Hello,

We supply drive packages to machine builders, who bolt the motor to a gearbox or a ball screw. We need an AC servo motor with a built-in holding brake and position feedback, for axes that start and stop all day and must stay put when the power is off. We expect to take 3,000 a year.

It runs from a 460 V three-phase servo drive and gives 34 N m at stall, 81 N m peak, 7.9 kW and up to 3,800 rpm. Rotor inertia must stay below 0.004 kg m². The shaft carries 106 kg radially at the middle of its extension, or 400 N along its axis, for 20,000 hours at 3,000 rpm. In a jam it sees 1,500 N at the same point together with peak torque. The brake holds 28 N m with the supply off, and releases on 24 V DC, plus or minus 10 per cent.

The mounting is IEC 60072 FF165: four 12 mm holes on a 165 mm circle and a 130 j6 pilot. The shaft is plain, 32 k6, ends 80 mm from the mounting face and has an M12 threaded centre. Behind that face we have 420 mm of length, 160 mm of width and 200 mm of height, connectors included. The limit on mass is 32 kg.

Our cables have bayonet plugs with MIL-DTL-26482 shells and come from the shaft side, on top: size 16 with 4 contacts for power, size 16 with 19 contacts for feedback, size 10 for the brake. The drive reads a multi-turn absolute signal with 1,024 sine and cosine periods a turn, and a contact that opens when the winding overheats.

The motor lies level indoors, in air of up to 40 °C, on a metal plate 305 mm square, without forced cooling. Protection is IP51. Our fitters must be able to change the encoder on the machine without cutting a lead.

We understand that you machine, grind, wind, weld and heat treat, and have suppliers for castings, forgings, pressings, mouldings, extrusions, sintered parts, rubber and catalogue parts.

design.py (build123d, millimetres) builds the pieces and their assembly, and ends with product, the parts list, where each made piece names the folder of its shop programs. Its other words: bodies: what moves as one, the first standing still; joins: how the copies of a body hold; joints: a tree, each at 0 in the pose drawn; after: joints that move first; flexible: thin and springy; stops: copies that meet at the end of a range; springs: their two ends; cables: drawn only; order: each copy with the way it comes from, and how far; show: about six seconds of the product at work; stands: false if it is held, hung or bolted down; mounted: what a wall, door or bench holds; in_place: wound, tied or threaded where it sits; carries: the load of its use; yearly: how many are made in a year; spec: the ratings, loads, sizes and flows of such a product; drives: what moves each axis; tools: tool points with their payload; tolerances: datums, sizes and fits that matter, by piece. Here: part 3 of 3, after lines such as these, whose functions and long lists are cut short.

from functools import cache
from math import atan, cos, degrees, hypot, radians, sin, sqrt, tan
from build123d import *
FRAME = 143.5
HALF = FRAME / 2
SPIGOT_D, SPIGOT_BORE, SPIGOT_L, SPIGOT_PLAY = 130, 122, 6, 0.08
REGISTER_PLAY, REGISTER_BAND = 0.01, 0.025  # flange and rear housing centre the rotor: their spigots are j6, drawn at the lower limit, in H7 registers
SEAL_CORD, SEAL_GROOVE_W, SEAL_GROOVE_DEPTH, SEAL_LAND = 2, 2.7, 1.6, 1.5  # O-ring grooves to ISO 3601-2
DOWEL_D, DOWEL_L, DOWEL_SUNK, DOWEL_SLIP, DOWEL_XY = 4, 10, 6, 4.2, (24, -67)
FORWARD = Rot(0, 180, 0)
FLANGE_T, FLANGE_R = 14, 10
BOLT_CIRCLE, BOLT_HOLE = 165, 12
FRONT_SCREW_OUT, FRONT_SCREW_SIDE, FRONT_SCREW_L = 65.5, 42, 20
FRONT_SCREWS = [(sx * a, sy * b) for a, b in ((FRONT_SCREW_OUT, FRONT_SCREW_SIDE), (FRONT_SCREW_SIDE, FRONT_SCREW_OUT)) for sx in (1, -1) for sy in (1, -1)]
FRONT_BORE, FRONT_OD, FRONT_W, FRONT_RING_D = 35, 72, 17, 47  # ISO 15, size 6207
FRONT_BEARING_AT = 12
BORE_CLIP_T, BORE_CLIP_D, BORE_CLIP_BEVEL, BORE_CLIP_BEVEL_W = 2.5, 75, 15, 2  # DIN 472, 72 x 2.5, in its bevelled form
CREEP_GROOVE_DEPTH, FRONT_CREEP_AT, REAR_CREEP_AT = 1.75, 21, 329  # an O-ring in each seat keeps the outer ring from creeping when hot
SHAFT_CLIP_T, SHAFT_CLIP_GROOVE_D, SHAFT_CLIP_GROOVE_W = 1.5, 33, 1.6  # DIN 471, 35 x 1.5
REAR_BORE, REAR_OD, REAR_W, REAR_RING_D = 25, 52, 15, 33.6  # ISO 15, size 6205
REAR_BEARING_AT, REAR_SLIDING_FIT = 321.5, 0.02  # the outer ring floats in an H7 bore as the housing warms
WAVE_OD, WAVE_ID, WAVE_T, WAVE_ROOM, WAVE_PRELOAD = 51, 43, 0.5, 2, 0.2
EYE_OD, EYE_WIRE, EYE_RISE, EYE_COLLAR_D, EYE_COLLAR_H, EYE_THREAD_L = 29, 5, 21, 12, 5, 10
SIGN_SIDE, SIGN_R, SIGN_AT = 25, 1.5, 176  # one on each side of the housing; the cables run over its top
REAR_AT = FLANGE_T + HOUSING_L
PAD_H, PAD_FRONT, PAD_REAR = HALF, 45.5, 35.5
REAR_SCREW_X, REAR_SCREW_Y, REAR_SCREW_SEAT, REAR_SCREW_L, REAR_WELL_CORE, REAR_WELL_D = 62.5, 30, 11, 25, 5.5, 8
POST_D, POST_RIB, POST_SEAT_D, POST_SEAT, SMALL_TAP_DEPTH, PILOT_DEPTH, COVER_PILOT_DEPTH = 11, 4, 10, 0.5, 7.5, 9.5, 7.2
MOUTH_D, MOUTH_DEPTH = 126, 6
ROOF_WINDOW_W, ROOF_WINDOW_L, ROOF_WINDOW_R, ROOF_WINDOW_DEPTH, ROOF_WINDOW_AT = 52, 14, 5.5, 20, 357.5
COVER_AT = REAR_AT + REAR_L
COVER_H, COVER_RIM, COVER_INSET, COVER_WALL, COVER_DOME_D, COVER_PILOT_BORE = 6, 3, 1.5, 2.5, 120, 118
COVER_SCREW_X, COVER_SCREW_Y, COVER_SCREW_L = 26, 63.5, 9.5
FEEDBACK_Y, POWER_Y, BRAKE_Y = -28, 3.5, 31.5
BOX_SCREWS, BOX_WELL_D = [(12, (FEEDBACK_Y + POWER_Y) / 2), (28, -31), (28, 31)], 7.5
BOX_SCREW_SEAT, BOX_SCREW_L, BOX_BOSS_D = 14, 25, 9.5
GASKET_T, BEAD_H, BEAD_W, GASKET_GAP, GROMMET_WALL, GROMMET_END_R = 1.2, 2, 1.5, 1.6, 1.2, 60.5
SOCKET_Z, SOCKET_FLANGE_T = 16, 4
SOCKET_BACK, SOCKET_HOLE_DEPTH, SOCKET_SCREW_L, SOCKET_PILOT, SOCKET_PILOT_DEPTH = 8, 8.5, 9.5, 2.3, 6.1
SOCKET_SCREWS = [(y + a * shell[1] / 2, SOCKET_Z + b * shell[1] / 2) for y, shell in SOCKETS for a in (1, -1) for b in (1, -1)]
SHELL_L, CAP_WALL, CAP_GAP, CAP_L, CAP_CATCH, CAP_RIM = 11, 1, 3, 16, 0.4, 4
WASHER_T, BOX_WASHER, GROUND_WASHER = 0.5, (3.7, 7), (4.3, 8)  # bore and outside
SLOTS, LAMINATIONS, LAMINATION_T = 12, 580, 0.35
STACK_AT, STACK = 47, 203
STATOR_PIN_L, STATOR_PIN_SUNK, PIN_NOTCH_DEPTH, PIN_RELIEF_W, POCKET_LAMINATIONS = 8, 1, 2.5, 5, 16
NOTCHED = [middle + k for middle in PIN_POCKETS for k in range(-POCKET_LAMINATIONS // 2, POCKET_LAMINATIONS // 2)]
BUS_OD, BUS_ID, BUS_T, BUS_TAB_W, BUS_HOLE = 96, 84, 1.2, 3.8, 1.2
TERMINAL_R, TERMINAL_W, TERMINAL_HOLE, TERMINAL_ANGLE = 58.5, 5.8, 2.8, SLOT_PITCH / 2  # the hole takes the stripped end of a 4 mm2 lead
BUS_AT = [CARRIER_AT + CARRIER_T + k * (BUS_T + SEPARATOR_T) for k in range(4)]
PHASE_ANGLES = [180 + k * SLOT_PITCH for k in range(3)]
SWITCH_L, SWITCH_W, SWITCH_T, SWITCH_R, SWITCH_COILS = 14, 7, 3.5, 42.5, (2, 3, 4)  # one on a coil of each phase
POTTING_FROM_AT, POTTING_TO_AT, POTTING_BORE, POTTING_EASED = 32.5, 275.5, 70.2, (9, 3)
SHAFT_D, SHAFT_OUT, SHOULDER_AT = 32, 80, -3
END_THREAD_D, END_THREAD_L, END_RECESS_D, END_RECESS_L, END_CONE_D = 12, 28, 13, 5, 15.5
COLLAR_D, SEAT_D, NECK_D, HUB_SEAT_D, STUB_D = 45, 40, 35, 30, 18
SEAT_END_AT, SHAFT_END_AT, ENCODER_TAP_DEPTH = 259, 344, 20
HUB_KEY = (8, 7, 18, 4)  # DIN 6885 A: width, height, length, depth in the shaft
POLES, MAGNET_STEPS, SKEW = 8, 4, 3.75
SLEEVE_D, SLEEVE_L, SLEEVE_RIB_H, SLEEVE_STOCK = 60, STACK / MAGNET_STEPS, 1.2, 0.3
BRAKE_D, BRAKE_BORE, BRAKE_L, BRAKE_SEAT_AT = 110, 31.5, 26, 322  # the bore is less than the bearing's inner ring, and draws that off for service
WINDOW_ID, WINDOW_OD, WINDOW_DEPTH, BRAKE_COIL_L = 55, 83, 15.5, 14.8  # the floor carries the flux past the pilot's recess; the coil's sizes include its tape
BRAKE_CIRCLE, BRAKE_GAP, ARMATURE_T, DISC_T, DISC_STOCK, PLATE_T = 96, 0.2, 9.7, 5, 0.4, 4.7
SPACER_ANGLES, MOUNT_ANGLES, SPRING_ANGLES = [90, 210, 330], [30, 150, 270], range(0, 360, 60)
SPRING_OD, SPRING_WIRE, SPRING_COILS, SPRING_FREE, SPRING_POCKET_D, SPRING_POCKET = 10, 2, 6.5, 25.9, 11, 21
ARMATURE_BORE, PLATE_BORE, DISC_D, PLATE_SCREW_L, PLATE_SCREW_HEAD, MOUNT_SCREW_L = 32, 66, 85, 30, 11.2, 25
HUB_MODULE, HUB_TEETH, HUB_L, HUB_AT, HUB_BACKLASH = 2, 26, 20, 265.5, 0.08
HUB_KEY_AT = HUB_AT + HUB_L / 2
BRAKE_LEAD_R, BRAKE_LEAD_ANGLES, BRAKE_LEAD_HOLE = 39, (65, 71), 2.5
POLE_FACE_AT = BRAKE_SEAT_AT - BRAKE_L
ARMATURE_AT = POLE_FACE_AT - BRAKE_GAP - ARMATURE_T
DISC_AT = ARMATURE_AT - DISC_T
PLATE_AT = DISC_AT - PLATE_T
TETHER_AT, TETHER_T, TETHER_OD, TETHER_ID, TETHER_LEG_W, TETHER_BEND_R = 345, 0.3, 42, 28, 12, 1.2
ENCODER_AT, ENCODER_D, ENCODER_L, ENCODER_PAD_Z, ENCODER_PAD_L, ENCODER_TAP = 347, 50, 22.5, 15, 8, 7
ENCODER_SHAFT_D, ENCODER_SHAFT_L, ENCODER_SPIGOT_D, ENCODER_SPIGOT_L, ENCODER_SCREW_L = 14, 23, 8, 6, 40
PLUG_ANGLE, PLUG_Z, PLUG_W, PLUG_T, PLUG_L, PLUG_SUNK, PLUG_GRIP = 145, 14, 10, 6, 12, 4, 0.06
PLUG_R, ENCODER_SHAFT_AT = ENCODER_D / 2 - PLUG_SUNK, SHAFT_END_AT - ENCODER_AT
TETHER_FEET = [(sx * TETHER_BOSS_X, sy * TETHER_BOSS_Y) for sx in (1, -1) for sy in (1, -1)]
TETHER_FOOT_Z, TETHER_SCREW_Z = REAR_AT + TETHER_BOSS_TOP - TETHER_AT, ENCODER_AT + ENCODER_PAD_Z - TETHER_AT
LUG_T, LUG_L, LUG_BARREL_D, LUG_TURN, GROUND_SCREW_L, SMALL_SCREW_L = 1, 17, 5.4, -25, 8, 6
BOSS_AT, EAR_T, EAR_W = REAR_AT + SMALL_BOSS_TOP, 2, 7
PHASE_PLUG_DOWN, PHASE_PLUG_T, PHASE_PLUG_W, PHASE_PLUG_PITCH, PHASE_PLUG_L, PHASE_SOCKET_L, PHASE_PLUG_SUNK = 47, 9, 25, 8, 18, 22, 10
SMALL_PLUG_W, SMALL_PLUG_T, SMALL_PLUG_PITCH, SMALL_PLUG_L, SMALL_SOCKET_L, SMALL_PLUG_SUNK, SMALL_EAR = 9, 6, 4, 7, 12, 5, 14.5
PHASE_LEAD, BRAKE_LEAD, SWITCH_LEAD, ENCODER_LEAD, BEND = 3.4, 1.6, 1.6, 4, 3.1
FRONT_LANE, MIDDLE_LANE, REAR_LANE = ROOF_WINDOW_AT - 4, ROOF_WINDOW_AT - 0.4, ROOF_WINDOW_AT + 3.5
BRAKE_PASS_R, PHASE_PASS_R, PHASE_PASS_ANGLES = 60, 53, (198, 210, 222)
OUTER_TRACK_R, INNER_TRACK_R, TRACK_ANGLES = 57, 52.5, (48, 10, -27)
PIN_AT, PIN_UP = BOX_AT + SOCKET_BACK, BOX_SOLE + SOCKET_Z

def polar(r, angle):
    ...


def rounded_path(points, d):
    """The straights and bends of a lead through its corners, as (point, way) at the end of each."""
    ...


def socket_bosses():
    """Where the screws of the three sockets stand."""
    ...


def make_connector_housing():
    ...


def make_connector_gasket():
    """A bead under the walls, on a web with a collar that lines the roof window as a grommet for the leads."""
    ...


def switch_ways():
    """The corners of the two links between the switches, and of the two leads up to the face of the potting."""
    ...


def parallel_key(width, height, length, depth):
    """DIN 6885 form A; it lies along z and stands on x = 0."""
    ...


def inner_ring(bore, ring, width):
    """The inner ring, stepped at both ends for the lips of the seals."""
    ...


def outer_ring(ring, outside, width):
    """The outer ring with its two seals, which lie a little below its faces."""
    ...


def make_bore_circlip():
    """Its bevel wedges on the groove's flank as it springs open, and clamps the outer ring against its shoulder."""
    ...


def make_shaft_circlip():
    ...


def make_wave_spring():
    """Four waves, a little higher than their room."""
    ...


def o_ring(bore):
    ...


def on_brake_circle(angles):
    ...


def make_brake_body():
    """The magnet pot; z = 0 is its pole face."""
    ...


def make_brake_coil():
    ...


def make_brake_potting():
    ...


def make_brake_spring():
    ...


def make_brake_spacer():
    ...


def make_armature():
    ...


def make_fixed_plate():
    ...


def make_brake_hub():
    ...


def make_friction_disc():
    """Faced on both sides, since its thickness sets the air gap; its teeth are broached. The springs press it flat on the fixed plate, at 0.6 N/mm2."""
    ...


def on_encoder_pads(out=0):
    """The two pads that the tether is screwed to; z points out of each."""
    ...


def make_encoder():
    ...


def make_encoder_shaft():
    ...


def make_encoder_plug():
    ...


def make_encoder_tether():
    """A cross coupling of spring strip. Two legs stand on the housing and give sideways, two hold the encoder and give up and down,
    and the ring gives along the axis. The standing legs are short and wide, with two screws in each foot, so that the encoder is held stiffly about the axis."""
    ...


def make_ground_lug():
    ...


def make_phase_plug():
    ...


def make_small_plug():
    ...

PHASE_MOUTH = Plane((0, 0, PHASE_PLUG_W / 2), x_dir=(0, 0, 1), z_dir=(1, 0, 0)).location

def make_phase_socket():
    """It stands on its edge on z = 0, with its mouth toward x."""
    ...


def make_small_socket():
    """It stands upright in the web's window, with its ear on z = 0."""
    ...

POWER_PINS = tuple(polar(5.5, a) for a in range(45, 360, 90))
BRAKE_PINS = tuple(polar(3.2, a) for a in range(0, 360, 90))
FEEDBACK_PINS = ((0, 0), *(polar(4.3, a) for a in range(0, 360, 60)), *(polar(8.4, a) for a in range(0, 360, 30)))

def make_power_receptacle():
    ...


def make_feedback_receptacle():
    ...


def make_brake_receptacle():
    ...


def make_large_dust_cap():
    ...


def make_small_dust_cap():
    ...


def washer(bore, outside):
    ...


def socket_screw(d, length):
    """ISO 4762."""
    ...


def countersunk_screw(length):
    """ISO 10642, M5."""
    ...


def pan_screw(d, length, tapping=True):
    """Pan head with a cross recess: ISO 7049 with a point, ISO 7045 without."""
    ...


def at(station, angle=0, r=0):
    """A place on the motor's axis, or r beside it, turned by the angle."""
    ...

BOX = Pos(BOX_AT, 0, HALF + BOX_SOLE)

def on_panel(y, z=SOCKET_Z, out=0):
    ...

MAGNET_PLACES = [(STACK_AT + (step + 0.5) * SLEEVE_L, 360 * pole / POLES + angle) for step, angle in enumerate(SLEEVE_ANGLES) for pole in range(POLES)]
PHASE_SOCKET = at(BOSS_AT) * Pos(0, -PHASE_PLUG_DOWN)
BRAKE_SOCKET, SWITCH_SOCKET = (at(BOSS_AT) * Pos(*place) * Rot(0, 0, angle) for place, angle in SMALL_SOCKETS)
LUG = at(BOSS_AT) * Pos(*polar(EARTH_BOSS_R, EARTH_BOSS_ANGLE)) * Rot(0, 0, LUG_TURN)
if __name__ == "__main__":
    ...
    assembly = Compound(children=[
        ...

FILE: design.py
        at(FRONT_BEARING_AT - BORE_CLIP_T) * make_bore_circlip(),  # Bore circlip-1
        at(FRONT_CREEP_AT) * o_ring(FRONT_OD - 0.5),  # Front bearing O-ring-1
        at(REAR_CREEP_AT) * o_ring(REAR_OD - 0.5),  # Rear bearing O-ring-1
        at(FRONT_BEARING_AT - SHAFT_CLIP_T, -45) * make_shaft_circlip(),  # Shaft circlip-1
        at(REAR_BEARING_AT) * inner_ring(REAR_BORE, REAR_RING_D, REAR_W),  # Rear bearing inner ring-1
        at(REAR_BEARING_AT) * outer_ring(REAR_RING_D, REAR_OD, REAR_W),  # Rear bearing outer ring-1
        at(REAR_BEARING_AT + REAR_W - WAVE_PRELOAD) * make_wave_spring(),  # Wave spring-1
        at(HUB_KEY_AT, 90, HUB_SEAT_D / 2 - HUB_KEY[3]) * parallel_key(*HUB_KEY),  # Hub key-1
        at(HUB_AT, 90) * make_brake_hub(),  # Brake hub-1
        at(DISC_AT, 90) * make_friction_disc(),  # Friction disc-1
        at(POLE_FACE_AT) * make_brake_body(),  # Brake body-1
        at(POLE_FACE_AT + WINDOW_DEPTH - BRAKE_COIL_L) * make_brake_coil(),  # Brake coil-1
        at(POLE_FACE_AT) * make_brake_potting(),  # Brake potting-1
        *[at(POLE_FACE_AT - BRAKE_GAP, angle, BRAKE_CIRCLE / 2) * make_brake_spring() for angle in SPRING_ANGLES],  # Brake spring
        at(ARMATURE_AT) * make_armature(),  # Armature-1
        at(PLATE_AT) * make_fixed_plate(),  # Fixed plate-1
        *[at(DISC_AT, angle, BRAKE_CIRCLE / 2) * make_brake_spacer() for angle in SPACER_ANGLES],  # Brake spacer
        *[at(PLATE_AT, angle, BRAKE_CIRCLE / 2) * FORWARD * countersunk_screw(PLATE_SCREW_L) for angle in SPACER_ANGLES],  # Plate screw
        *[at(REAR_AT + POST_SEAT, angle, BRAKE_CIRCLE / 2) * socket_screw(5, MOUNT_SCREW_L) for angle in MOUNT_ANGLES],  # Brake screw
        at(ENCODER_AT) * make_encoder(),  # Encoder-1
        at(SHAFT_END_AT) * make_encoder_shaft(),  # Encoder shaft-1
        at(SHAFT_END_AT + ENCODER_SHAFT_L) * socket_screw(4, ENCODER_SCREW_L),  # Encoder screw-1
        at(ENCODER_AT + PLUG_Z, PLUG_ANGLE, PLUG_R) * make_encoder_plug(),  # Encoder plug-1
        at(TETHER_AT) * make_encoder_tether(),  # Encoder tether-1
        *[at(ENCODER_AT) * pad * pan_screw(3, SMALL_SCREW_L, False) for pad in on_encoder_pads(TETHER_T)],  # Tether screw
        *[at(TETHER_AT + TETHER_FOOT_Z + TETHER_T) * Pos(x, y) * pan_screw(3, SMALL_SCREW_L, False) for x, y in TETHER_FEET],  # Tether screw
        PHASE_SOCKET * make_phase_socket(),  # Phase socket-1
        PHASE_SOCKET * PHASE_MOUTH * make_phase_plug(),  # Phase plug-1
        BRAKE_SOCKET * make_small_socket(),  # Brake socket-1
        BRAKE_SOCKET * Pos(0, 0, EAR_T) * make_small_plug(),  # Brake plug-1
        SWITCH_SOCKET * make_small_socket(),  # Thermal socket-1
        SWITCH_SOCKET * Pos(0, 0, EAR_T) * make_small_plug(),  # Thermal plug-1
        *[at(BOSS_AT + EAR_T) * Pos(x, y) * pan_screw(3, SMALL_SCREW_L, False) for x, y in socket_bosses()],  # Socket screw
        LUG * make_ground_lug(),  # Ground lug-1
        LUG * Pos(0, 0, LUG_T) * washer(*GROUND_WASHER),  # Ground washer-1
        LUG * Pos(0, 0, LUG_T + WASHER_T) * socket_screw(4, GROUND_SCREW_L),  # Ground screw-1
        BOX * make_connector_housing(),  # Connector housing-1
        BOX * Pos(0, 0, -GASKET_GAP) * make_connector_gasket(),  # Connector gasket-1
        *[BOX * Pos(x, y, BOX_SCREW_SEAT) * washer(*BOX_WASHER) for x, y in BOX_SCREWS],  # Serrated washer
        *[BOX * Pos(x, y, BOX_SCREW_SEAT + WASHER_T) * pan_screw(3.5, BOX_SCREW_L) for x, y in BOX_SCREWS],  # Connector housing screw
        on_panel(FEEDBACK_Y) * make_feedback_receptacle(),  # Feedback receptacle-1
        on_panel(POWER_Y) * make_power_receptacle(),  # Power receptacle-1
        on_panel(BRAKE_Y) * make_brake_receptacle(),  # Brake receptacle-1
        *[on_panel(y, z, SOCKET_FLANGE_T) * pan_screw(2.9, SOCKET_SCREW_L) for y, z in SOCKET_SCREWS],  # Receptacle screw
        *[on_panel(y, out=SOCKET_FLANGE_T + CAP_GAP) * make_large_dust_cap() for y in (FEEDBACK_Y, POWER_Y)],  # Large dust cap
        on_panel(BRAKE_Y, out=SOCKET_FLANGE_T + CAP_GAP) * make_small_dust_cap(),  # Small dust cap-1
    ])


# ---------------------------------------------------------------- Leads


def lead(d, colour, *corners):
    """A lead through corners (across, up, station), each bent to a little over three diameters."""
    points = [Vector(station, across, HALF + up) for across, up, station in corners]
    through = [["frame", [round(v, 2) for v in point], [round(v, 3) for v in way]] for point, way in rounded_path(points, d)]
    return {"d": d, "finish": f"{colour} rubber", "through": through}


def motor_point(place):
    return place.position.Y, place.position.Z - HALF, place.position.X


def pin(y, contact):
    return y + contact[0], PIN_UP + contact[1]


def power_leads():
    cables, lanes = [], [BOSS_AT + PHASE_PLUG_W / 2 + k * PHASE_PLUG_PITCH for k in (1, 0, -1)]
    # For each phase: its contact, its lane in the roof window, its track round the encoder, and the height where it joins that
    pigtails = [(1, MIDDLE_LANE, INNER_TRACK_R, 53), (0, MIDDLE_LANE, OUTER_TRACK_R, 54.5), (3, FRONT_LANE, OUTER_TRACK_R, 54.5)]
    for station, angle, passage, lane, (contact, top_lane, track, turn), colour in zip(BUS_AT[1:], PHASE_ANGLES, PHASE_PASS_ANGLES, lanes, pigtails, ("brown", "black", "grey")):
        # From the ring, along the brake and through the web to the socket
        start, through = polar(TERMINAL_R, angle + TERMINAL_ANGLE), polar(PHASE_PASS_R, passage)
        along = [(*polar(BRAKE_PASS_R, (angle + TERMINAL_ANGLE + passage) / 2), POLE_FACE_AT + 4), (*polar(BRAKE_PASS_R, passage), BRAKE_SEAT_AT - 3)]
        cables.append(lead(PHASE_LEAD, colour, (*start, station + BUS_T), (*start, PLATE_AT + 5), *along, (*through, REAR_AT - 5), (*through, lane),
                           (-PHASE_SOCKET_L - 5.5, -PHASE_PLUG_DOWN, lane), (-PHASE_SOCKET_L, -PHASE_PLUG_DOWN, lane)))
        # From the receptacle, round the encoder to the plug
        end = pin(POWER_Y, POWER_PINS[contact])
        round_about = [(*polar(track, a), z) for a, z in zip(TRACK_ANGLES, (top_lane, (top_lane + lane) / 2, lane))]
        cables.append(lead(PHASE_LEAD, colour, (*end, PIN_AT), (*end, top_lane), (end[0], turn, top_lane), *round_about, (PHASE_PLUG_L + 13, -PHASE_PLUG_DOWN, lane),
                           (PHASE_PLUG_L, -PHASE_PLUG_DOWN, lane)))
    end = pin(POWER_Y, POWER_PINS[2])
    barrel = [motor_point(LUG * Pos(0, y, LUG_BARREL_D / 2)) for y in (LUG_L + 13, LUG_L)]
    return [*cables, lead(PHASE_LEAD, "green", (*end, PIN_AT), (*end, FRONT_LANE), (end[0], 54.5, FRONT_LANE), (-20, 50, FRONT_LANE - 2), *barrel)]


def small_contacts(socket):
    """Where each of a small socket's two leads enters it, and where it leaves the plug."""
    return [[motor_point(socket * Pos(side * SMALL_PLUG_PITCH / 2, 0, EAR_T + z)) for z in (-SMALL_SOCKET_L, SMALL_PLUG_L)] for side in (1, -1)]


def pigtail(d, colour, start, across, end):
    """From a small plug up through the roof window to a contact."""
    return lead(d, colour, start, (*start[:2], REAR_LANE), (across, 54, REAR_LANE), (across, PAD_H + 4, REAR_LANE), (*end, PIN_AT + 6), (*end, PIN_AT))

def signal_leads():
    cables = []
    for angle, (inlet, outlet), across, contact, colour in zip(BRAKE_LEAD_ANGLES, small_contacts(BRAKE_SOCKET), (21, 17), (0, 2), ("red", "blue")):
        start = polar(BRAKE_LEAD_R, angle)
        cables += [lead(BRAKE_LEAD, colour, (*start, POLE_FACE_AT + WINDOW_DEPTH), (*start, BRAKE_SEAT_AT + 3), (*inlet[:2], inlet[2] - 3), inlet),
                   pigtail(BRAKE_LEAD, colour, outlet, across, pin(BRAKE_Y, BRAKE_PINS[contact]))]
    *links, first, last = [[(p.X, p.Y, STACK_AT + p.Z) for p in way] for way in switch_ways()]
    cables += [lead(SWITCH_LEAD, "white", *link) for link in links]
    for way, angles, (inlet, outlet), across, contact in zip((last, first), ((130, 124, 118), (64, 84, 104)), small_contacts(SWITCH_SOCKET), (-15, -12), (17, 18)):
        along = [(*polar(BRAKE_PASS_R - 1, a), z) for a, z in zip(angles, (POLE_FACE_AT - 2, POLE_FACE_AT + 10, BRAKE_SEAT_AT - 4))]
        cables += [lead(SWITCH_LEAD, "white", *way[:-1], (*way[-1][:2], PLATE_AT + 3), *along, (*along[-1][:2], BRAKE_SEAT_AT + 6), (*inlet[:2], BRAKE_SEAT_AT + 6), inlet),
                   pigtail(SWITCH_LEAD, "white", outlet, across, pin(FEEDBACK_Y, FEEDBACK_PINS[contact]))]
    end, out = pin(FEEDBACK_Y, FEEDBACK_PINS[2]), [(*polar(PLUG_R + PLUG_L + r, PLUG_ANGLE), ENCODER_AT + PLUG_Z) for r in (0, 13)]
    return [*cables, lead(ENCODER_LEAD, "grey", *out, (-20, 54, REAR_LANE), (-20, 79, REAR_LANE), (*end, PIN_AT + 7), (*end, PIN_AT))]


# ---------------------------------------------------------------- Product


def copies(name, count, first=1):
    return [f"{name}-{k}" for k in range(first, first + count)]


def made(name, material, finish, **more):
    return {name: {"folder": name.lower().replace(" ", "_"), "material": material, "finish": finish, **more}}


def put(names, way=None, travel=0):
    names = [names] if isinstance(names, str) else names
    return {"put": names, "from": way, "travel": travel} if way else {"put": names}


def thread(d, pitch, start, end, male=False):
    return {"male": male, "d": d, "pitch": pitch, "from": list(start), "to": list(end)}


BLACK, DARK_STEEL = "#3c3c3a paint", "blackened steel"
AHEAD, BEHIND, ABOVE = [-1, 0, 0], [1, 0, 0], [0, 0, 1]
STACK_COPIES = [f"Notched lamination-{NOTCHED.index(k) + 1}" if k in NOTCHED else f"Lamination-{k + 1 - sum(n < k for n in NOTCHED)}" for k in range(LAMINATIONS)]
COILS, MAGNETS = copies("Coil", SLOTS), copies("Magnet", POLES * MAGNET_STEPS)
SLEEVES, SWITCHES = copies("Rotor sleeve", MAGNET_STEPS), copies("Thermal switch", len(SWITCH_COILS))
FRONT_BEARING, REAR_BEARING = (f"deep groove ball bearing {size}, non-contact seals, grease for 150 C" for size in ("6207-2RZ C3, 35 x 72 x 17", "6205-2RZ C3, 25 x 52 x 15"))
ENCODER = "multi-turn absolute encoder, 1024 sine/cosine periods, 9 V 0.08 A, 120 C"
ROTOR = ["Shaft-1", *SLEEVES, *copies("Balance ring", 2), *MAGNETS, "Rotor band-1", "Front bearing inner ring-1", "Shaft circlip-1",
         "Rear bearing inner ring-1", "Hub key-1", "Brake hub-1", "Friction disc-1", "Encoder shaft-1", "Encoder screw-1"]

product = {
    "name": "Low-inertia AC servo motor with brake, 165 mm flange, 34 N m",
    "yearly": 3000,
    "pieces": {
        **made("Housing", "aluminium 6063-T6", BLACK),
        **made("Front flange", "aluminium A356", "aluminium"),
        **made("Rear housing", "aluminium A356", BLACK),
        **made("Rear cover", "aluminium A380", BLACK),
        **made("Connector housing", "aluminium A380", BLACK),
        **made("Connector gasket", "rubber FKM", "black rubber"),
        **made("Label", "PET", "white plastic"),
        **made("Flange label", "PET", "white plastic"),
        **made("Lamination", "electrical steel M270-35A", "steel"),
        **made("Notched lamination", "electrical steel M270-35A", "steel"),
        **made("Slot liner", "PPSU", "#efe6c8 plastic"),
        **made("End insulator", "PPS-GF40", "#d8cdb0 plastic"),
        **made("Wiring carrier", "PPS-GF40", "#d8cdb0 plastic"),
        **made("Star ring", "copper", "copper"),
        **made("Phase ring", "copper", "copper"),
        **made("Ring separator", "PPS-GF40", "#d8cdb0 plastic"),
        **made("Shaft", "alloy steel 42CrMo4", "steel"),
        **made("Rotor sleeve", "sintered steel", "steel"),
        **made("Balance ring", "aluminium 6061-T6", "aluminium"),
        **made("Brake body", "mild steel S235", "zinc steel"),
        **made("Armature", "mild steel S235", "zinc steel"),
        **made("Fixed plate", "mild steel S235", "zinc steel"),
        **made("Brake spacer", "free-cutting steel 11SMnPb30", "zinc steel"),
        **made("Brake spring", "spring steel", DARK_STEEL),
        **made("Brake hub", "alloy steel 42CrMo4", DARK_STEEL),
        **made("Friction disc", "bakelite", "#4a3f33 plastic"),  # a phenolic friction compound with a static coefficient of 0.4
        **made("Encoder tether", "stainless spring steel 301", "stainless steel"),
        # For the coils, the band and the pottings only wire, cord and resin are bought; the maker winds and pours them
        "Coil": {"bought": "enamelled copper wire 1.06, class H, 59 turns wound on the tooth", "material": "copper", "finish": "copper", "grams": 220},
        "Potting": {"bought": "two-part epoxy potting resin, class H", "material": "epoxy", "finish": "clear", "grams": 630},
        "Thermal switch": {"bought": "bimetal thermal switch, normally closed, 140 C, 2.5 A, in a double polyimide sleeve: reinforced insulation for 600 V, tested at 4 kV",
                           "material": "steel", "finish": "white plastic", "grams": 2},
        "Magnet": {"bought": "NdFeB arc magnet N42UH, R34 x R30 x 21 x 50.5, nickel plated, unmagnetised", "material": "NdFeB", "finish": "nickel", "grams": 32},
        "Rotor band": {"bought": "aramid cord in epoxy resin, wound on the rotor", "material": "aramid cord", "finish": "#b89a3a plastic", "grams": 24},
        "Hub key": {"bought": "parallel key DIN 6885 A 8 x 7 x 18", "material": "steel", "finish": "steel"},
        "Front bearing inner ring": {"bought": FRONT_BEARING, "material": "steel", "finish": "steel", "grams": 95},
        "Front bearing outer ring": {"bought": FRONT_BEARING, "material": "steel", "finish": DARK_STEEL, "grams": 195},
        "Rear bearing inner ring": {"bought": REAR_BEARING, "material": "steel", "finish": "steel", "grams": 42},
        "Rear bearing outer ring": {"bought": REAR_BEARING, "material": "steel", "finish": DARK_STEEL, "grams": 86},
        "Bore circlip": {"bought": "bevelled circlip, sizes of DIN 472 72 x 2.5", "material": "spring steel", "finish": DARK_STEEL, "flexible": True},
        "Shaft circlip": {"bought": "circlip DIN 471 35 x 1.5", "material": "spring steel", "finish": "steel", "flexible": True},
        # It is drawn at its working height, a little into the bearing that it presses on
        "Wave spring": {"bought": "wave spring washer 51 x 43 x 0.5, 3.2 high, 140 N at 2", "material": "spring steel", "finish": DARK_STEEL, "flexible": True},
        "Brake coil": {"bought": "enamelled copper wire 0.45, 780 turns self-bonded, wrapped in polyimide tape, 24 V 31 W", "material": "copper", "finish": "copper", "grams": 245},
        "Brake potting": {"bought": "two-part epoxy potting resin, class F", "material": "epoxy", "finish": "clear", "grams": 5},
        "Encoder": {"bought": ENCODER, "material": "aluminium", "finish": "stainless steel", "grams": 150,
                    "threads": [thread(3, 0.5, out.position, down.position) for out, down in zip(on_encoder_pads(), on_encoder_pads(-ENCODER_TAP))]},
        "Encoder shaft": {"bought": ENCODER, "material": "stainless steel", "finish": "stainless steel", "grams": 35},
        "Encoder plug": {"bought": "keyed 8-way encoder plug, 1 A, 150 C", "material": "PPS-GF40", "finish": "#2a6fd6 plastic", "grams": 2},
        "Phase socket": {"bought": "keyed 3-way socket, 600 V 45 A, 150 C", "material": "PPS-GF40", "finish": "black plastic", "grams": 12},
        "Phase plug": {"bought": "keyed 3-way plug, 600 V 45 A, 150 C", "material": "PPS-GF40", "finish": "black plastic", "grams": 11},
        "Brake socket": {"bought": "2-way socket, keying A, 5 A, 150 C", "material": "PPS-GF40", "finish": "black plastic", "grams": 1},
        "Brake plug": {"bought": "2-way plug, keying A, 5 A, 150 C", "material": "PPS-GF40", "finish": "black plastic", "grams": 1},
        "Thermal socket": {"bought": "2-way socket, keying B, 5 A, 150 C", "material": "PPS-GF40", "finish": "white plastic", "grams": 1},
        "Thermal plug": {"bought": "2-way plug, keying B, 5 A, 150 C", "material": "PPS-GF40", "finish": "white plastic", "grams": 1},
        "Ground lug": {"bought": "crimp ring terminal M4, 4 to 6 mm2", "material": "copper", "finish": "tin", "grams": 2},
        # The receptacles have a conductive black plating, and their seals lie in grooves, so that metal meets metal; the grooves aren't drawn
        "Power receptacle": {"bought": "bayonet receptacle, shell 16, 4 contacts, 500 V 40 A, with flange seal", "material": "zinc", "finish": BLACK, "grams": 45},
        "Feedback receptacle": {"bought": "bayonet receptacle, shell 16, 19 contacts, 5 A, with flange seal", "material": "zinc", "finish": BLACK, "grams": 42},
        "Brake receptacle": {"bought": "bayonet receptacle, shell 10, 4 contacts, 10 A, with flange seal", "material": "zinc", "finish": BLACK, "grams": 20},
        "Large dust cap": {"bought": "vinyl dust cap 27 x 16", "material": "PVC", "finish": "#f52d24 plastic"},
        "Small dust cap": {"bought": "vinyl dust cap 17 x 16", "material": "PVC", "finish": "#f52d24 plastic"},
        "Hot surface sign": {"bought": f"hot-surface warning label ISO 7010 W017, polyester, {SIGN_SIDE} a side, 150 C", "material": "PET", "finish": "#f9c80e plastic"},
        "Lifting eye": {"bought": "forged shoulder eye bolt M6 x 10", "material": "steel", "finish": BLACK, "threads": [thread(6, 1, (0, 0, 0), (0, 0, -EYE_THREAD_L), True)]},
        "Body O-ring": {"bought": f"ORING {SPIGOT_D - 2 * SEAL_CORD}x{SEAL_CORD}", "material": "rubber FKM"},
        "Cover O-ring": {"bought": f"ORING {MOUTH_D - 2 * SEAL_CORD}x{SEAL_CORD}", "material": "rubber FKM"},
        "Front bearing O-ring": {"bought": f"ORING {FRONT_OD - 0.5}x{SEAL_CORD}", "material": "rubber FKM"},
        "Rear bearing O-ring": {"bought": f"ORING {REAR_OD - 0.5}x{SEAL_CORD}", "material": "rubber FKM"},
        "Stator pin": {"bought": f"ISO2338 {DOWEL_D}x{STATOR_PIN_L}"},
        "Dowel": {"bought": f"ISO2338 {DOWEL_D}x{DOWEL_L}"},
        # The teeth lock the screws; they are drawn flat
        "Ground washer": {"bought": "serrated lock washer DIN 6798 A 4.3", "material": "spring steel", "finish": "zinc steel"},
        "Serrated washer": {"bought": "serrated lock washer DIN 6798 A 3.7", "material": "spring steel", "finish": DARK_STEEL},
        "Flange screw": {"bought": f"ISO4762 M5x{FRONT_SCREW_L}", "finish": DARK_STEEL},
        "Rear housing screw": {"bought": f"ISO4762 M4x{REAR_SCREW_L}", "finish": DARK_STEEL},
        "Plate screw": {"bought": f"ISO10642 M5x{PLATE_SCREW_L}"},
        "Brake screw": {"bought": f"ISO4762 M5x{MOUNT_SCREW_L}"},
        "Encoder screw": {"bought": f"ISO4762 M4x{ENCODER_SCREW_L}"},
        "Ground screw": {"bought": f"ISO4762 M4x{GROUND_SCREW_L}"},
        "Tether screw": {"bought": f"ISO7045 M3x{SMALL_SCREW_L}"},
        "Socket screw": {"bought": f"ISO7045 M3x{SMALL_SCREW_L}"},
        "Cover screw": {"bought": f"TAPPING 3.5x{COVER_SCREW_L}", "finish": DARK_STEEL},
        "Connector housing screw": {"bought": f"TAPPING 3.5x{BOX_SCREW_L}", "finish": DARK_STEEL},
        "Receptacle screw": {"bought": f"TAPPING 2.9x{SOCKET_SCREW_L}", "finish": DARK_STEEL},
    },
    # The friction disc turns with the rotor, but is free to slide on the hub's teeth, and the rear outer ring in its bore
    "bodies": {"frame": ["Housing-1"], "rotor": ROTOR, "armature": ["Armature-1"]},
    "joins": [
        *[[a, b, "glue"] for a, b in zip(STACK_COPIES, STACK_COPIES[1:])],
        *[[lamination, "Housing-1", "press"] for lamination in (STACK_COPIES[0], STACK_COPIES[-1])],
        # The potting resin is the glue of the whole winding, and the coil ends are laser welded in their tabs
        *[[liner, coil, "glue"] for liner, coil in zip(copies("Slot liner", SLOTS), COILS)],
        *[[name, "Potting-1", "glue"] for name in ("Housing-1", *COILS, *copies("End insulator", 2), "Wiring carrier-1", *copies("Ring separator", 3), "Star ring-1",
                                                    *copies("Phase ring", 3), *SWITCHES)],
        *[[switch, COILS[k], "glue"] for switch, k in zip(SWITCHES, SWITCH_COILS)],
        *[[coil, "Star ring-1", "weld"] for coil in COILS],
        *[[coil, f"Phase ring-{k % 3 + 1}", "weld"] for k, coil in enumerate(COILS)],
        *[[dowel, "Housing-1", "press"] for dowel in (*copies("Dowel", 2), *copies("Stator pin", 2))],
        ["Front bearing outer ring-1", "Front flange-1", "press"],
        ["Label-1", "Housing-1", "glue"],
        *[[sign, "Housing-1", "glue"] for sign in copies("Hot surface sign", 2)],
        ["Flange label-1", "Front flange-1", "glue"],
        # Sleeves, balance rings and hub go on hot, as shrink fits; the sleeves hold over 2000 N m
        *[[name, "Shaft-1", "press"] for name in (*SLEEVES, *copies("Balance ring", 2), "Brake hub-1", "Front bearing inner ring-1", "Rear bearing inner ring-1")],
        *[[magnet, SLEEVES[k // POLES], "glue"] for k, magnet in enumerate(MAGNETS)],
        *[[magnet, "Rotor band-1", "glue"] for magnet in MAGNETS],
        ["Brake coil-1", "Brake potting-1", "glue"],
        ["Brake potting-1", "Brake body-1", "glue"],
        # Each plug has a latch of its own, which isn't drawn
        *[[f"{name} plug-1", f"{name} socket-1", "press"] for name in ("Phase", "Brake", "Thermal")],
        ["Encoder plug-1", "Encoder-1", "press"],
        ["Large dust cap-1", "Feedback receptacle-1", "snap"],
        ["Large dust cap-2", "Power receptacle-1", "snap"],
        ["Small dust cap-1", "Brake receptacle-1", "snap"],
    ],
    "joints": [
        {"name": "shaft", "type": "hinge", "on": "frame", "moves": "rotor", "at": [FRONT_BEARING_AT + FRONT_W / 2, 0, HALF], "axis": BEHIND,
         "after": {"brake release": BRAKE_GAP}},
        # The brake coil pulls the armature back against the springs, also hot, at 21.6 V, and when the gap has worn to 0.3
        {"name": "brake release", "type": "slide", "on": "frame", "moves": "armature", "at": [ARMATURE_AT, 0, HALF], "axis": BEHIND, "range": [0, BRAKE_GAP]},
    ],
    "stops": [
        {"joint": "brake release", "at": 0, "between": ["Armature-1", "Friction disc-1"]},
        {"joint": "brake release", "at": BRAKE_GAP, "between": ["Armature-1", "Brake body-1"]},
    ],
    # Six springs of 230 N on two faces at a radius of 36.9 mm hold 41 N m, and 30 N m when heat has brought the coefficient down to 0.3; the rating is 28 N m.
    "springs": [{"copy": name, "from": ["frame", [POLE_FACE_AT + SPRING_POCKET, y, HALF + z]], "to": ["armature", [POLE_FACE_AT - BRAKE_GAP, y, HALF + z]]}
                for name, (y, z) in zip(copies("Brake spring", len(SPRING_ANGLES)), on_brake_circle(SPRING_ANGLES))],
    # Direct drive: with the magnets at 130 C, 32.5 A peak give 34 N m and 85 A give 81 N m; cold, 0.19 Wb give 370 V between lines at 3800 rpm.
    # At 7.9 kW it loses 405 W (iron 235, copper 100, magnets 33, brake 22, bearings 15), and at stall 325 W. On a 305 mm plate in air of 40 C it sheds 5.2 W/K:
    # the skin reaches 118 C and the winding 130 C.
    "drives": [{"joint": "shaft", "by": ["Coil-1", "Magnet-1"], "rated": 34, "peak": 81, "speed": 3800 * 6, "brake": True}],
    # A motor has no payload: this is the radial load that its shaft is rated for at 3000 rpm
    "tools": [{"on": "Shaft-1", "at": [-SHAFT_OUT / 2, 0, HALF], "payload_kg": 106}],
    # Supply rails, all from the servo drive in its cabinet, which also holds the fuses, the stop circuit and the brake's relay and varistor:
    #   460 V three-phase, 23 A rms at stall, 60 A rms peak: power receptacle A, B, C - three 4 mm2 leads - phase plug and socket - phase rings - coils - star ring
    #   protective earth: power receptacle D - 4 mm2 lead - ground lug on a screw and lock washer of its own in the rear housing; joint faces are bare,
    #     and the connector housing's feet are screwed down on bare metal
    #   24 V DC, 1.3 A: brake receptacle A, C - two 0.5 mm2 leads - brake plug and socket - brake coil
    #   9 V DC, 0.08 A, with sine, cosine and data pairs: feedback receptacle A to F, N, P - eight-core lead - encoder plug
    #   overheat input, 10 mA: feedback receptacle R, S - two double-insulated 0.25 mm2 leads - thermal plug and socket - three thermal switches in series
    "cables": [*power_leads(), *signal_leads()],
    # All machine screws but the ground screw go in with threadlocker, which no join lists
    "order": [
        {"group": "stator", "steps": [
            put(STACK_COPIES[0]), *[put(name, BEHIND, 2) for name in STACK_COPIES[1:]],
            put(copies("Slot liner", SLOTS), BEHIND, STACK + 10),
            put("End insulator-1", AHEAD, 10), put("End insulator-2", BEHIND, 10),
            {"put": COILS, "in_place": "wound"},
            put(SWITCHES, BEHIND, 15), put("Wiring carrier-1", BEHIND, 20), put("Star ring-1", BEHIND, 15),
            *[put(f"{name}-{k}", BEHIND, 15) for k in (1, 2, 3) for name in ("Ring separator", "Phase ring")]]},
        put("@stator"),
        put("Housing-1", BEHIND, POTTING_TO_AT - FLANGE_T + 1),
        # The pins go in while the housing is hot and loose, and turn the core into place by its pockets
        put(copies("Stator pin", 2), [0, 0, -1], 12),
        {"put": ["Potting-1"], "in_place": "poured"},
        put("Dowel-1", AHEAD, 10), put("Dowel-2", BEHIND, 10),
        # The finished rotor is magnetised, and balanced to G2.5 (48 g mm) by drilling its two rings; those holes differ from rotor to rotor and aren't drawn
        {"group": "rotor", "steps": [
            put("Shaft-1"), put("Balance ring-1", BEHIND, 310), *[put(sleeve, BEHIND, 300 - k * SLEEVE_L) for k, sleeve in enumerate(SLEEVES)],
            *[put(magnet, [0, *polar(1, angle)], 10) for magnet, (_, angle) in zip(MAGNETS, MAGNET_PLACES)],
            put("Balance ring-2", BEHIND, 100), {"put": ["Rotor band-1"], "in_place": "wound"},
            put("Hub key-1", ABOVE, 15), put("Brake hub-1", BEHIND, 80)]},
        {"group": "drive end", "steps": [
            put("Front flange-1"), put("Body O-ring-1", BEHIND, 20), put("Front bearing O-ring-1", AHEAD, 30),
            put(["Front bearing outer ring-1", "Front bearing inner ring-1"], AHEAD, 35), put("Bore circlip-1", AHEAD, 20),
            put("@rotor", BEHIND, 115), put("Shaft circlip-1", AHEAD, 95)]},
        put("@drive end", AHEAD, 335),
        put(copies("Flange screw", len(FRONT_SCREWS)), AHEAD, 35),
        {"group": "brake", "steps": [
            put("Brake body-1"), put("Brake coil-1", AHEAD, 20), {"put": ["Brake potting-1"], "in_place": "poured"},
            put(copies("Brake spring", len(SPRING_ANGLES)), AHEAD, 25), put("Armature-1", AHEAD, 10), put(copies("Brake spacer", 3), AHEAD, 15),
            put("Friction disc-1", AHEAD, 10), put("Fixed plate-1", AHEAD, 10), put(copies("Plate screw", 3), AHEAD, 35)]},
        # A toothed mandrel centres the disc while the plate screws go in, and the springs keep it so. The brake then slides on alone, by hand and unpowered,
        # turned until its teeth drop in. The bearing follows in the open, pressed by its inner ring, and the rear housing slides over it with no force.
        put("@brake", BEHIND, 75),
        put(["Rear bearing outer ring-1", "Rear bearing inner ring-1"], BEHIND, 30),
        {"group": "rear end", "steps": [put("Rear housing-1"), put("Body O-ring-2", AHEAD, 20), put("Wave spring-1", AHEAD, 25), put("Rear bearing O-ring-1", AHEAD, 15)]},
        put("@rear end", BEHIND, 30),
        put(copies("Rear housing screw", 4), BEHIND, 50), put(copies("Brake screw", 3), BEHIND, 60),
        # The sockets have come through the web's windows on their leads
        put(["Phase socket-1", "Brake socket-1", "Thermal socket-1"], BEHIND, 40), put(copies("Socket screw", 4), BEHIND, 35),
        {"group": "encoder", "steps": [
            put(["Encoder-1", "Encoder shaft-1"]), put("Encoder tether-1", AHEAD, 30), put("Tether screw-1", ABOVE, 15), put("Tether screw-2", [0, 0, -1], 15)]},
        put("@encoder", BEHIND, 40),
        put("Encoder screw-1", BEHIND, 50), put(copies("Tether screw", len(TETHER_FEET), 3), BEHIND, 35),
        put("Connector gasket-1", ABOVE, ROOF_WINDOW_DEPTH),
        # The receptacles are wired on the bench. Their plugs and the ground lug drop through the roof window, and are joined from the open rear.
        {"group": "connectors", "steps": [
            put("Connector housing-1"), put(["Feedback receptacle-1", "Power receptacle-1", "Brake receptacle-1"], AHEAD, 15),
            put(copies("Receptacle screw", len(SOCKET_SCREWS)), AHEAD, 25)]},
        put("@connectors", ABOVE, 10),
        put(copies("Serrated washer", 3), ABOVE, 20), put(copies("Connector housing screw", 3), ABOVE, 45),
        put("Ground lug-1", BEHIND, 30), put("Ground washer-1", BEHIND, 30), put("Ground screw-1", BEHIND, 40),
        put(["Brake plug-1", "Thermal plug-1"], BEHIND, 35),
        {"put": ["Phase plug-1"], "path": [[0, PHASE_PLUG_SUNK + 1, 0], [30, 0, 0]]},
        {"put": ["Encoder plug-1"], "path": [[0, *polar(PLUG_SUNK + 2, PLUG_ANGLE)], [20, 0, 0]]},
        {"group": "cover", "steps": [put("Rear cover-1"), put("Cover O-ring-1", AHEAD, 10)]},
        put("@cover", BEHIND, 10),
        put(copies("Cover screw", 4), BEHIND, 15),
        put(copies("Lifting eye", 2), ABOVE, 40),
        put("Hot surface sign-1", [0, -1, 0], 5), put("Hot surface sign-2", [0, 1, 0], 5),
        put("Label-1", [0, -1, 0], 5), {"put": ["Flange label-1"], "path": [[0, 0, 3], [-15, 0, 0]]},
        put([*copies("Large dust cap", 2), "Small dust cap-1"], AHEAD, 15),
    ],
    "show": [
        {"move": {"brake release": BRAKE_GAP}, "seconds": 0.4},
        {"move": {"shaft": 90}, "seconds": 0.8},
        {"move": {"shaft": -180}, "seconds": 1},
        {"move": {"shaft": 1080}, "seconds": 2.2},
        {"move": {"shaft": 0}, "seconds": 1.4},
        {"move": {"brake release": 0}, "seconds": 0.4},
    ],
    "tolerances": {name: {"features": [{"at": [(SPIGOT_D - REGISTER_PLAY) / 2, 0, z], "size": [0, REGISTER_BAND]} for z in (root + way * SEAL_LAND / 2, root + way * (SPIGOT_L - 1))]}
                   for name, root, way in (("Front flange", FLANGE_T, 1), ("Rear housing", 0, -1))},
    "stands": False,
    "mounted": ["Front flange-1"],
    "carries": [{"on": ["Shaft-1"], "newtons": 1500}],
    "spec": {
        "size": [SHAFT_OUT + COVER_AT + COVER_H, FRAME, None],
        "grams": 28000,
        "mates": [["Front flange-1", f"PCD {BOLT_CIRCLE}"], ["Shaft-1", f"M{END_THREAD_D}"]],
        "volts": 460, "watts": 7900, "ip": 51,
        "loads": [{"on": "Shaft-1", "newtons": 1500, "way": [0, 0, -1], "at": [-SHAFT_OUT / 2, 0, HALF]}, {"joint": "shaft", "newton_metres": 81}],
    },
}
